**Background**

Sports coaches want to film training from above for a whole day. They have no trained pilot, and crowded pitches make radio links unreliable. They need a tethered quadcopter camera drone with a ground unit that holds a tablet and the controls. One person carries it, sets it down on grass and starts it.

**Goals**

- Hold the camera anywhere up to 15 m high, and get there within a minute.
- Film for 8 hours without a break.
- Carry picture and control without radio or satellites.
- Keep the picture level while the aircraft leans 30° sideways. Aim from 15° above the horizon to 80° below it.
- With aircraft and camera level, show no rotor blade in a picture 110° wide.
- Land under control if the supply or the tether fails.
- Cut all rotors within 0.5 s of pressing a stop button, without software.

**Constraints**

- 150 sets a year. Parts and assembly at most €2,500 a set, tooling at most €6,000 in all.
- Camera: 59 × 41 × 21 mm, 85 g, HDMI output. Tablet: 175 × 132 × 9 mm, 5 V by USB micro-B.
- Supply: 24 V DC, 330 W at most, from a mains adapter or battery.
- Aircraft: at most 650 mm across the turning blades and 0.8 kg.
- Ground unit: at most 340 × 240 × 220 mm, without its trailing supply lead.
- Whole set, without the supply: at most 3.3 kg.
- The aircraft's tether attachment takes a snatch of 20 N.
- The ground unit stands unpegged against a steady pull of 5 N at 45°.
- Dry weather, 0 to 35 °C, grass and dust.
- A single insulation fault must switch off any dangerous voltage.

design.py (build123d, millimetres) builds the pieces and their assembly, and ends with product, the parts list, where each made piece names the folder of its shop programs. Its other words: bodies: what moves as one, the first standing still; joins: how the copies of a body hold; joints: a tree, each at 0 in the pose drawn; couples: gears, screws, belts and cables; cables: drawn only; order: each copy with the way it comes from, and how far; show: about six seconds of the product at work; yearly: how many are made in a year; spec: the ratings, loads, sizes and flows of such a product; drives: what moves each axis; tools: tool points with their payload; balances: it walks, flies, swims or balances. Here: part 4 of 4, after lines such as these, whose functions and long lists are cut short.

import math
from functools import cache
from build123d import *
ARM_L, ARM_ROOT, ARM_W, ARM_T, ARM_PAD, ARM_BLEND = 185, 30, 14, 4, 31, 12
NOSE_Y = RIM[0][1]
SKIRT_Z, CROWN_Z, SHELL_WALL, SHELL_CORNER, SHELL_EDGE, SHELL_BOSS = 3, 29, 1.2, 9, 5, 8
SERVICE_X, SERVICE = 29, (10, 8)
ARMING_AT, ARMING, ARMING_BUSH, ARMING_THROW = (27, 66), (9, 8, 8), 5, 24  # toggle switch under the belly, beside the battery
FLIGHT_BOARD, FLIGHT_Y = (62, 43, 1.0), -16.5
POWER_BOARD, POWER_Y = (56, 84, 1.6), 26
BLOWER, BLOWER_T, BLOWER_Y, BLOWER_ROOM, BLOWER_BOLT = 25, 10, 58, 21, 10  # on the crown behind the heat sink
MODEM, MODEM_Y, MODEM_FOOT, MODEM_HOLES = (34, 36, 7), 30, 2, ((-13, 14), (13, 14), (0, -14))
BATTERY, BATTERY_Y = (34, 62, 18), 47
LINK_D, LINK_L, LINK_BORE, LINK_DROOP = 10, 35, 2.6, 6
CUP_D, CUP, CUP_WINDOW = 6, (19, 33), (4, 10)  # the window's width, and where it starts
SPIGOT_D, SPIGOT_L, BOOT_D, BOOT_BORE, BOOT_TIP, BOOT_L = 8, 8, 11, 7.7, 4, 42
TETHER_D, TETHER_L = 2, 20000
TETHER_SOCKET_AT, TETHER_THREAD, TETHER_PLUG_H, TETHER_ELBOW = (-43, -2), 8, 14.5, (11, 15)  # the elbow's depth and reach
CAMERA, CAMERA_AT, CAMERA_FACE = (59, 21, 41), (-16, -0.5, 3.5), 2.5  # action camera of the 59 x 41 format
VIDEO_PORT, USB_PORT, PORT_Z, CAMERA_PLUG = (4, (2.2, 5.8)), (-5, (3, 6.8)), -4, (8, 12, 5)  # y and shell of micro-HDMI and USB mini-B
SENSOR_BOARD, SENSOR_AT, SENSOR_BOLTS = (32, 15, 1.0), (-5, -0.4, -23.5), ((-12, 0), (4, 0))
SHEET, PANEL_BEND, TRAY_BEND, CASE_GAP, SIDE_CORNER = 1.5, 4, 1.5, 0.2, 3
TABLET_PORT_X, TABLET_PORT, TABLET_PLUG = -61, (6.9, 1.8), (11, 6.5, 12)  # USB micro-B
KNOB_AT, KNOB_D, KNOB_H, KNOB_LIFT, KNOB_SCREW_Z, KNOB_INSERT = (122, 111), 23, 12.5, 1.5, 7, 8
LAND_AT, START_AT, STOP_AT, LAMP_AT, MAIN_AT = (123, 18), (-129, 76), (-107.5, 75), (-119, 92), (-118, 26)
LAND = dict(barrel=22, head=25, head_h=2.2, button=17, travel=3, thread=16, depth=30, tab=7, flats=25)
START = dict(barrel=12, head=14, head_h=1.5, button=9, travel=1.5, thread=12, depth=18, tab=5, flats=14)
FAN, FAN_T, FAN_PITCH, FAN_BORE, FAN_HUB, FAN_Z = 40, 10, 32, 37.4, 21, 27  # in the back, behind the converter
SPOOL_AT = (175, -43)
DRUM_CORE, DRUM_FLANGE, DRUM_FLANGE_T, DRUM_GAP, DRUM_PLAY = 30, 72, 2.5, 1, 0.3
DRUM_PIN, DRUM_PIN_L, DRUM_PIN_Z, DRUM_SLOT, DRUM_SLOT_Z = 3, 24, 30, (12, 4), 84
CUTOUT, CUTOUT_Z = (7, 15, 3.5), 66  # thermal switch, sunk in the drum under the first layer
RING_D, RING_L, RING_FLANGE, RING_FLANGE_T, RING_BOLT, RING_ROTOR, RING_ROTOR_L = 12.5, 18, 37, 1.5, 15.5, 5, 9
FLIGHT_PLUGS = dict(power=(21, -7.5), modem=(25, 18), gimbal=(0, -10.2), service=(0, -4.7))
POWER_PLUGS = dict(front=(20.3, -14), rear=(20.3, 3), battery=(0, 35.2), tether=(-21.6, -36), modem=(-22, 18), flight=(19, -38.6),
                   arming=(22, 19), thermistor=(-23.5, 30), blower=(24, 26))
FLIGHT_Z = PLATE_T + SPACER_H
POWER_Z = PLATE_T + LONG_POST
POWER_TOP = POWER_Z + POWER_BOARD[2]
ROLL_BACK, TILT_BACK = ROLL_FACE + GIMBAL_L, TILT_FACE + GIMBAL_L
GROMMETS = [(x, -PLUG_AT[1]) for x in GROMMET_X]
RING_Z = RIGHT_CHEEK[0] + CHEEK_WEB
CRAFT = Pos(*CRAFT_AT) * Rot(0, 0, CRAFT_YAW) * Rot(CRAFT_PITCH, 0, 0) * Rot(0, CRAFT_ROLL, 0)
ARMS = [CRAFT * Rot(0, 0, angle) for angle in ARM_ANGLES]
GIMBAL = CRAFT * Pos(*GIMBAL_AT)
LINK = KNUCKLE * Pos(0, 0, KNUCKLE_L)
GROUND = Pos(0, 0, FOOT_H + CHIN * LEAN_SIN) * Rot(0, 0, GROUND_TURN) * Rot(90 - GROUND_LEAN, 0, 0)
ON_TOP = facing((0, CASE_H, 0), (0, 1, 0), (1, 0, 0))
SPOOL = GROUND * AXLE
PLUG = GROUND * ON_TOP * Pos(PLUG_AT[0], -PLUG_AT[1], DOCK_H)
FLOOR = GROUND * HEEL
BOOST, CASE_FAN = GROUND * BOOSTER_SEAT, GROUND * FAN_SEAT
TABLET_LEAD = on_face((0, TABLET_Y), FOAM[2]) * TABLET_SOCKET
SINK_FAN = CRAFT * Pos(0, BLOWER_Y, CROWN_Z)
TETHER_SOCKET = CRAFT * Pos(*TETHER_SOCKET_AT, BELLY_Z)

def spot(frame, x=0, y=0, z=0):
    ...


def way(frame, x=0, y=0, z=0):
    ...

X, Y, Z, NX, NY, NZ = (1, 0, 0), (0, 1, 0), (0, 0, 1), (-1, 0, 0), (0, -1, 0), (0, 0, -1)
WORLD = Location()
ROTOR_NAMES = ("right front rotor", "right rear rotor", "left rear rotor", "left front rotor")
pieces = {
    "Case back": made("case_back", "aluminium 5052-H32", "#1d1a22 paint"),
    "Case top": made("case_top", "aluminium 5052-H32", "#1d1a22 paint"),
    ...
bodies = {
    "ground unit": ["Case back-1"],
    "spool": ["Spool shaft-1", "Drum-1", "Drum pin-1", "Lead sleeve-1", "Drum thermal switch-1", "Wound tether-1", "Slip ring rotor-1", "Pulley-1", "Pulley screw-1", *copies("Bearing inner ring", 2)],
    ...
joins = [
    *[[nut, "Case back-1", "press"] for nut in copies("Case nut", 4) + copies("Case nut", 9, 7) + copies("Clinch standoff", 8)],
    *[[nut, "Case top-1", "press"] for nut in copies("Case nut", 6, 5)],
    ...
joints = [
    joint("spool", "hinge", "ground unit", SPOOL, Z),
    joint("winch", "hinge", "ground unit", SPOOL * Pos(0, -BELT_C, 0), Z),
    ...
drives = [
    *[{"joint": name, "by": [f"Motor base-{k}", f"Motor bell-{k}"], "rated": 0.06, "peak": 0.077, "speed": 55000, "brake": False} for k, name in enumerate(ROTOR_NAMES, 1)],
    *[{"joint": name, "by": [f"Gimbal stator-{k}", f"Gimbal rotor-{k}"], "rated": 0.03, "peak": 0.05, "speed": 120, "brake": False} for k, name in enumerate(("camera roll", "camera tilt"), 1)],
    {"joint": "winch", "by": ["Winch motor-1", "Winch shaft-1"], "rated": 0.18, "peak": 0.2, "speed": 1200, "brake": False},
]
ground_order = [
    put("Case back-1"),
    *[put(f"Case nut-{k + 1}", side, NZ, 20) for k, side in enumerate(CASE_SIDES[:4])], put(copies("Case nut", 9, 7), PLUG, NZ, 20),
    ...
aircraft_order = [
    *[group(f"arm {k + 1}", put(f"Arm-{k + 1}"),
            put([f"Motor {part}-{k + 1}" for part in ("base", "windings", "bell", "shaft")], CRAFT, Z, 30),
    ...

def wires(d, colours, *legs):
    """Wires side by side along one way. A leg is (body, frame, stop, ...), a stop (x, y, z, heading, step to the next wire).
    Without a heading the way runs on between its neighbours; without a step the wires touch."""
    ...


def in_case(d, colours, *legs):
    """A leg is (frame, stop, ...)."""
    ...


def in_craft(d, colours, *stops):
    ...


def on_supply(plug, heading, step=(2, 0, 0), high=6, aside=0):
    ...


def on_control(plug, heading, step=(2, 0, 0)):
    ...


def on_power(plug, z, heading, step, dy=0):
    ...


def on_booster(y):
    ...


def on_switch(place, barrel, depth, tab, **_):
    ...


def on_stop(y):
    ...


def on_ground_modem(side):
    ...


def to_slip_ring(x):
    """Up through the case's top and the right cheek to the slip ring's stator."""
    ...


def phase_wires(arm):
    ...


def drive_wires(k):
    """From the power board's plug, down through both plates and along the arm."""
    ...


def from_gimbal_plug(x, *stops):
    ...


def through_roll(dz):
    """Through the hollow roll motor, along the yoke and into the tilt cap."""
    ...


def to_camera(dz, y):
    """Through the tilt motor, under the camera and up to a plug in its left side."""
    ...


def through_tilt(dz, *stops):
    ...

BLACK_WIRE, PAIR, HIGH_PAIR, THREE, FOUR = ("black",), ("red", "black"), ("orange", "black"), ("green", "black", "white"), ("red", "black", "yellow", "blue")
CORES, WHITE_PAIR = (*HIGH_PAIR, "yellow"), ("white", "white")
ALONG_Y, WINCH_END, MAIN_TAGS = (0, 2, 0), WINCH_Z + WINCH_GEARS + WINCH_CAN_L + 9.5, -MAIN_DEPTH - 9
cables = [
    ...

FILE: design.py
    *in_case(2.6, BLACK_WIRE, (PLUG, (1.8, 0, -10, NZ), (1.8, 0, -22, NZ)), (FLOOR, (-64, 52, 74), (-62, 44, 46), (-34, 56, 36), (-22, 82, 38), on_supply("inlet", NZ, high=10, aside=-2.5))),
    *in_case(2.6, PAIR, (FLOOR, on_supply("feed", Z, (5, 0, 0), 10), (6, 82, 36), (44, 54, 24), (94, 56, 10)), on_booster(10)),
    *in_case(1.8, HIGH_PAIR, (FLOOR, on_supply("boost", Z, (4, 0, 0), 9), (26, 80, 27), (52, 67, 16), (76, 68, 9)), on_booster(-10)),
    *in_case(1.1, CORES, (FLOOR, on_supply("tether", Z, (2.5, 0, 0)), (46, 93, 38), (88, 84, 44), (112, 54, 52), (119, 56, 76)), to_slip_ring(-1.2)),
    *in_case(1.1, WHITE_PAIR, (FLOOR, on_supply("drum", Z, ALONG_Y), (-26, 138, 44), (50, 122, 50), (104, 96, 54), (122, 64, 58), (121, 60, 76)), to_slip_ring(1.6)),
    *in_case(1.3, (*FOUR, "white", "green", "grey"), (FLOOR, on_supply("control", Z, (0, 2.5, 0)), (-48.5, 114, 27, NX, (0, 2.5, 0)), on_control("supply", NZ, (0, 2.5, 0)))),
    *in_case(1, FOUR, (FLOOR, on_supply("modem", Z, (-2, 0, 0)), (20, 142, 38), (-10, 104, 46), (-30, 72, 26), on_ground_modem(1))),
    *in_case(1, (*FOUR, "white"), (FLOOR, on_control("modem", Z, ALONG_Y), (-63, 132, 32), (-64, 80, 26), on_ground_modem(-1))),
    *in_case(1.2, PAIR, (FLOOR, on_supply("fan", Z), (46, 153, 26), (62, 165, 27)), (CASE_FAN, (-FAN / 2, 0, 3, X))),
    *in_case(1.2, PAIR, (FLOOR, on_supply("stop", Z, ALONG_Y), (-46, 124, 42), (-70, 108, 50), (-124, 98, 44), (-112, 62, 50)), on_stop(-3)),
    *in_case(1.2, ("yellow", "black"), (FLOOR, on_supply("pilot", Z, ALONG_Y), (40, 110, 42), (-30, 112, 56), (-96, 102, 62), (-108, 64, 58)), on_stop(3)),
    *in_case(1.2, (*FOUR, "green", "white"), (FLOOR, on_control("winch", Z), (-70, 142, 40), (-30, 92, 48), (20, 46, 50)),
             (GROUND, (WINCH_END, 73, SPOOL_AT[1], X), (WINCH_END + 8, 80, SPOOL_AT[1], Y), (WINCH_END, 87, SPOOL_AT[1], NX))),
    *in_case(1, THREE, (FLOOR, on_control("pan", Z), (-118, 146, 44), (-132, 112, 66), (-96, 88, 80), (-116, 62, 92)), (GROUND, (-KNOB_AT[0], KNOB_AT[1], -12, Z, (2.5, 0, 0)))),

    *in_case(1, THREE, (FLOOR, on_control("height", Z), (-78, 92, 30), (-20, 20, 42), (70, 24, 44), (128, 72, 46), (132, 66, 80)), (GROUND, (*KNOB_AT, -12, Z, (-2.5, 0, 0)))),
    *in_case(1, PAIR, (FLOOR, on_control("land", Z), (-72, 94, 24), (-50, 36, 15), (30, 16, 8), (96, 44, 6), (118, 30, 6)), on_switch(LAND_AT, **LAND)),
    *in_case(1, PAIR, (FLOOR, on_control("start", Z, ALONG_Y), (-124, 110, 32), (-88, 80, 28), (-122, 66, 42)), on_switch(START_AT, **START)),
    *in_case(1, PAIR, (FLOOR, on_control("lamp", Z), (-102, 144, 42), (-78, 104, 68), (-92, 66, 76), (-114, 44, 82)), (GROUND, (*LAMP_AT, -SHEET - 5, Z, (2.5, 0, 0)))),
    *in_case(2.5, BLACK_WIRE, (TABLET_LEAD, (TABLET_PLUG[0] / 2, 0, TABLET_PLUG[2] / 2, X)),
             (GROUND * ON_TOP, (-46, -1, 4.8, (1, 1, 0)), (GROMMETS[1][0] - 0.5, 8.8, 0, (0.4, 0.5, -1)), (GROMMETS[1][0] + 1, 12, -14)),
             (FLOOR, (-44, 56, 84), (-40, 96, 72), (-92, 128, 50), on_control("tablet", NZ))),
    *wires(0.8, CORES, ("spool", SPOOL, (0, -0.4, RING_Z - RING_L - RING_ROTOR_L, NZ, (0.8, 0, 0)), (0, 5.5, DRUM_SLOT_Z - 0.4, Y), (0, DRUM_CORE / 2, DRUM_SLOT_Z - 0.4, Y))),
    *wires(0.6, WHITE_PAIR, ("spool", SPOOL, (0, 0.6, RING_Z - RING_L - RING_ROTOR_L, NZ, (0.6, 0, 0)), (0, 5.5, DRUM_SLOT_Z + 0.5, Y), (0, 11, DRUM_SLOT_Z + 0.5, Y),
                             (0, 13.4, DRUM_SLOT_Z - 3, NZ), (0, 13, CUTOUT_Z + CUTOUT[1] / 2, NZ))),
    *wires(TETHER_D, ["#dcdccb"], ("ground unit", SPOOL, (18, 14, 104, (0.62, -0.78, 0)), (76, -36, 110), (108, -39, 116)), ("ground unit", FLOOR, (120, 182, 36), (128, 195, 2)),
           ("ground unit", WORLD, (134, 222, 2), (156, 200, 2.2), (190, 160, 2), (228, 159, 2), (264, 146, 3)),
           ("tether lean", LINK, (0, 0, LINK_L + BOOT_L, NZ), (0, 0, CUP[1], NZ))),
    *wires(TETHER_D, ["#dcdccb"], ("tether lean", LINK, (0, 0, CUP[1], NZ), (0, 0, CUP[0], NZ), (0, -6.5, CUP[0] - 6.5, NY)),  # its tail hangs slack through the whole swing
           ("aircraft", CRAFT, (-18, -30, -34), (-24, -48, -35), (-37, -49, -34), (-43, -33, -29)),
           ("aircraft", TETHER_SOCKET, (0, -TETHER_ELBOW[1], -TETHER_ELBOW[0], Y))),
    *wires(0.8, CORES, ("aircraft", TETHER_SOCKET, (0, 0, 10, Z, (0, -1.7, 0))),
           ("aircraft", CRAFT, (-41, -4, 12), (-35, -9, 17.5), (2 - POWER_BOARD[0] / 2, POWER_Y + POWER_PLUGS["tether"][1], POWER_TOP + 3.5, X, (0, -2.5, 0)))),
    *in_craft(0.7, FOUR, (*ARMING_AT, ARMING[2] + 3 - ARM_T, Z, X), (26, 61, 11, NY, X), on_power("arming", POWER_Z - 1.5, NY, X, 3)),
    *in_craft(0.7, WHITE_PAIR, (-6.5, BATTERY_Y + BATTERY[1] / 2, -15, Y, (0.7, 0, 0)), (-6.5, 83, -9, Z), (-6.5, 83, 2, Z), (-16, 74, 10), on_power("thermistor", POWER_Z - 1.5, NY, X, 3)),
    *wires(0.7, PAIR, ("aircraft", SINK_FAN, (BLOWER / 2, -8, 3, X, (0, 0, 0.7)), (BLOWER / 2 + 2.5, -11, 3, NY)),
           ("aircraft", CRAFT, (13.4, 42, CROWN_Z, NZ), (17, 38, 24), (24, 43, 25), on_power("blower", POWER_TOP + 3, NZ, X))),
    *in_craft(2, PAIR, (0, BATTERY_Y + BATTERY[1] / 2, -15, Y, (-4, 0, 0)), (0, 85, -8, Z), (0, 85, 2, Z), (0, 76, POWER_Z - 2.6, NY, (-5, 0, 0)), (0, POWER_Y + POWER_PLUGS["battery"][1] + 2, POWER_Z - 2.6, NY, (-5, 0, 0))),
    *[wire for k, arm in enumerate(ARMS) for wire in drive_wires(k) + phase_wires(arm)],
    *in_craft(0.8, ("red", "red", "black", "black", *8 * ["grey"]), (POWER_PLUGS["flight"][0], POWER_Y - POWER_BOARD[1] / 2, POWER_TOP + 1.5, NY, X),
              (FLIGHT_PLUGS["power"][0], FLIGHT_Y + FLIGHT_PLUGS["power"][1], FLIGHT_Z + 4, NZ, X)),
    *in_craft(0.8, FOUR, (POWER_PLUGS["modem"][0], POWER_Y + POWER_PLUGS["modem"][1], POWER_Z - 3, NZ, Y), (-23, 38, 5, NY), (-22.5, 34, 5, NY), (-16.5, MODEM_Y - 2, 6, X)),
    *in_craft(0.8, THREE, (FLIGHT_PLUGS["modem"][0], FLIGHT_Y + FLIGHT_BOARD[1] / 2, FLIGHT_Z + 2.5, Y, X), (25, 16, 7, Y), (16.5, MODEM_Y - 5, 6, NX)),
    *in_craft(0.7, THREE, (SERVICE_X, NOSE_Y + SERVICE[1], -2, Y, (0.7, 0, 0)), (26, -33.9, -2, NX), (20, -31, -2.6), (14, -24, -2.4), (4, -21.2, -2.4, NX), (0, FLIGHT_Y + FLIGHT_PLUGS["service"][1], FLIGHT_Z - 2.9, Z)),
    *wires(0.6, 3 * BLACK_WIRE, from_gimbal_plug(-4.5, (-1.5, ROLL_BACK + 4, 2.3, NY), (-1.5, ROLL_BACK, 2.3, NY))),
    *wires(0.6, 3 * BLACK_WIRE, from_gimbal_plug(-1.5), *through_roll(1.3), ("camera roll", GIMBAL, (TILT_BACK + 4, 0, 2.3, NX), (TILT_BACK, 0, 2.3, NX))),
    *wires(0.6, ("black", "dark grey", "dark grey", "#5a1018"), from_gimbal_plug(2), *through_roll(0.7), *through_tilt(0.7, (SENSOR_AT[0] + SENSOR_BOARD[0] / 2, SENSOR_AT[1], SENSOR_AT[2] + 2.5, NX))),
    *wires(0.6, ("#5a1018", "black"), from_gimbal_plug(5), *through_roll(0.1), *to_camera(0.1, USB_PORT[0])),
    *wires(1.5, BLACK_WIRE, ("aircraft", CRAFT, (16.5, MODEM_Y + 2, 6, X), (21.5, 26, 6, NY), (20, 13, 3), (8, 5, 3), (7, -17, 3, NY), (6, -23, -2, NZ)),
           ("aircraft", GIMBAL, (3, 73, 6, NZ)), *through_roll(-1.2), *to_camera(-1.2, VIDEO_PORT[0])),
]


def spin(turns):
    return {name: 360 * turns * (-1) ** k for k, name in enumerate(ROTOR_NAMES)}


product = {
    "name": "Tethered camera quadcopter with ground unit",
    "yearly": 150,
    "balances": True,
    "pieces": pieces,
    "bodies": bodies,
    "joins": joins,
    "joints": joints,
    "couples": [{"follows": "spool", "drive": "winch", "between": ["Pulley-1", "Pulley-2"], "belt": "Belt-1"}],
    "drives": drives,
    "tools": [{"on": "Cradle-1", "at": spot(GIMBAL, *CAMERA_AT), "payload_kg": 0.09}],
    "cables": cables,
    "order": ground_order + aircraft_order,
    "show": [
        {"move": {**spin(0.2), "start button": START["travel"], "fan": 720, "blower": 720, "winch": 180, "aircraft.slide": 90, "tether swing": 25}, "seconds": 0.7},
        {"move": {**spin(8), "start button": 0, "fan": 2880, "blower": 2880, "height knob": -90, "winch": 540, "aircraft.slide": 240, "tether swing": 60}, "seconds": 1.5, "steady": True},
        {"move": {**spin(14), "fan": 5040, "blower": 5040, "pan knob": 60, "aircraft.turn": -35, "tether lean": -25, "camera tilt": 70, "camera roll": 18}, "seconds": 1.5, "steady": True},
        {"move": {**spin(20), "fan": 7200, "blower": 7200, "pan knob": -40, "aircraft.turn": 25, "tether lean": 20, "camera tilt": 20, "camera roll": -20}, "seconds": 1.5, "steady": True},
        {"move": {**spin(24), "fan": 8640, "blower": 8640, "pan knob": 0, "height knob": -30, "winch": 270, "aircraft.slide": 130, "aircraft.turn": 0,
                  "tether swing": 40, "tether lean": 0, "camera tilt": 0, "camera roll": 0}, "seconds": 1, "steady": True},
    ],
    "spec": {"grams": 2700, "volts": 24, "watts": 330,
             "loads": [*[{"on": f"Motor base-{k}", "newtons": 5.7, "way": way(CRAFT, *Z)} for k in range(1, 5)],  # each rotor's full thrust
                       {"on": "Anchor-1", "newtons": 20, "way": way(CRAFT, *NZ)}]},  # a snatch of twice their spare thrust
}
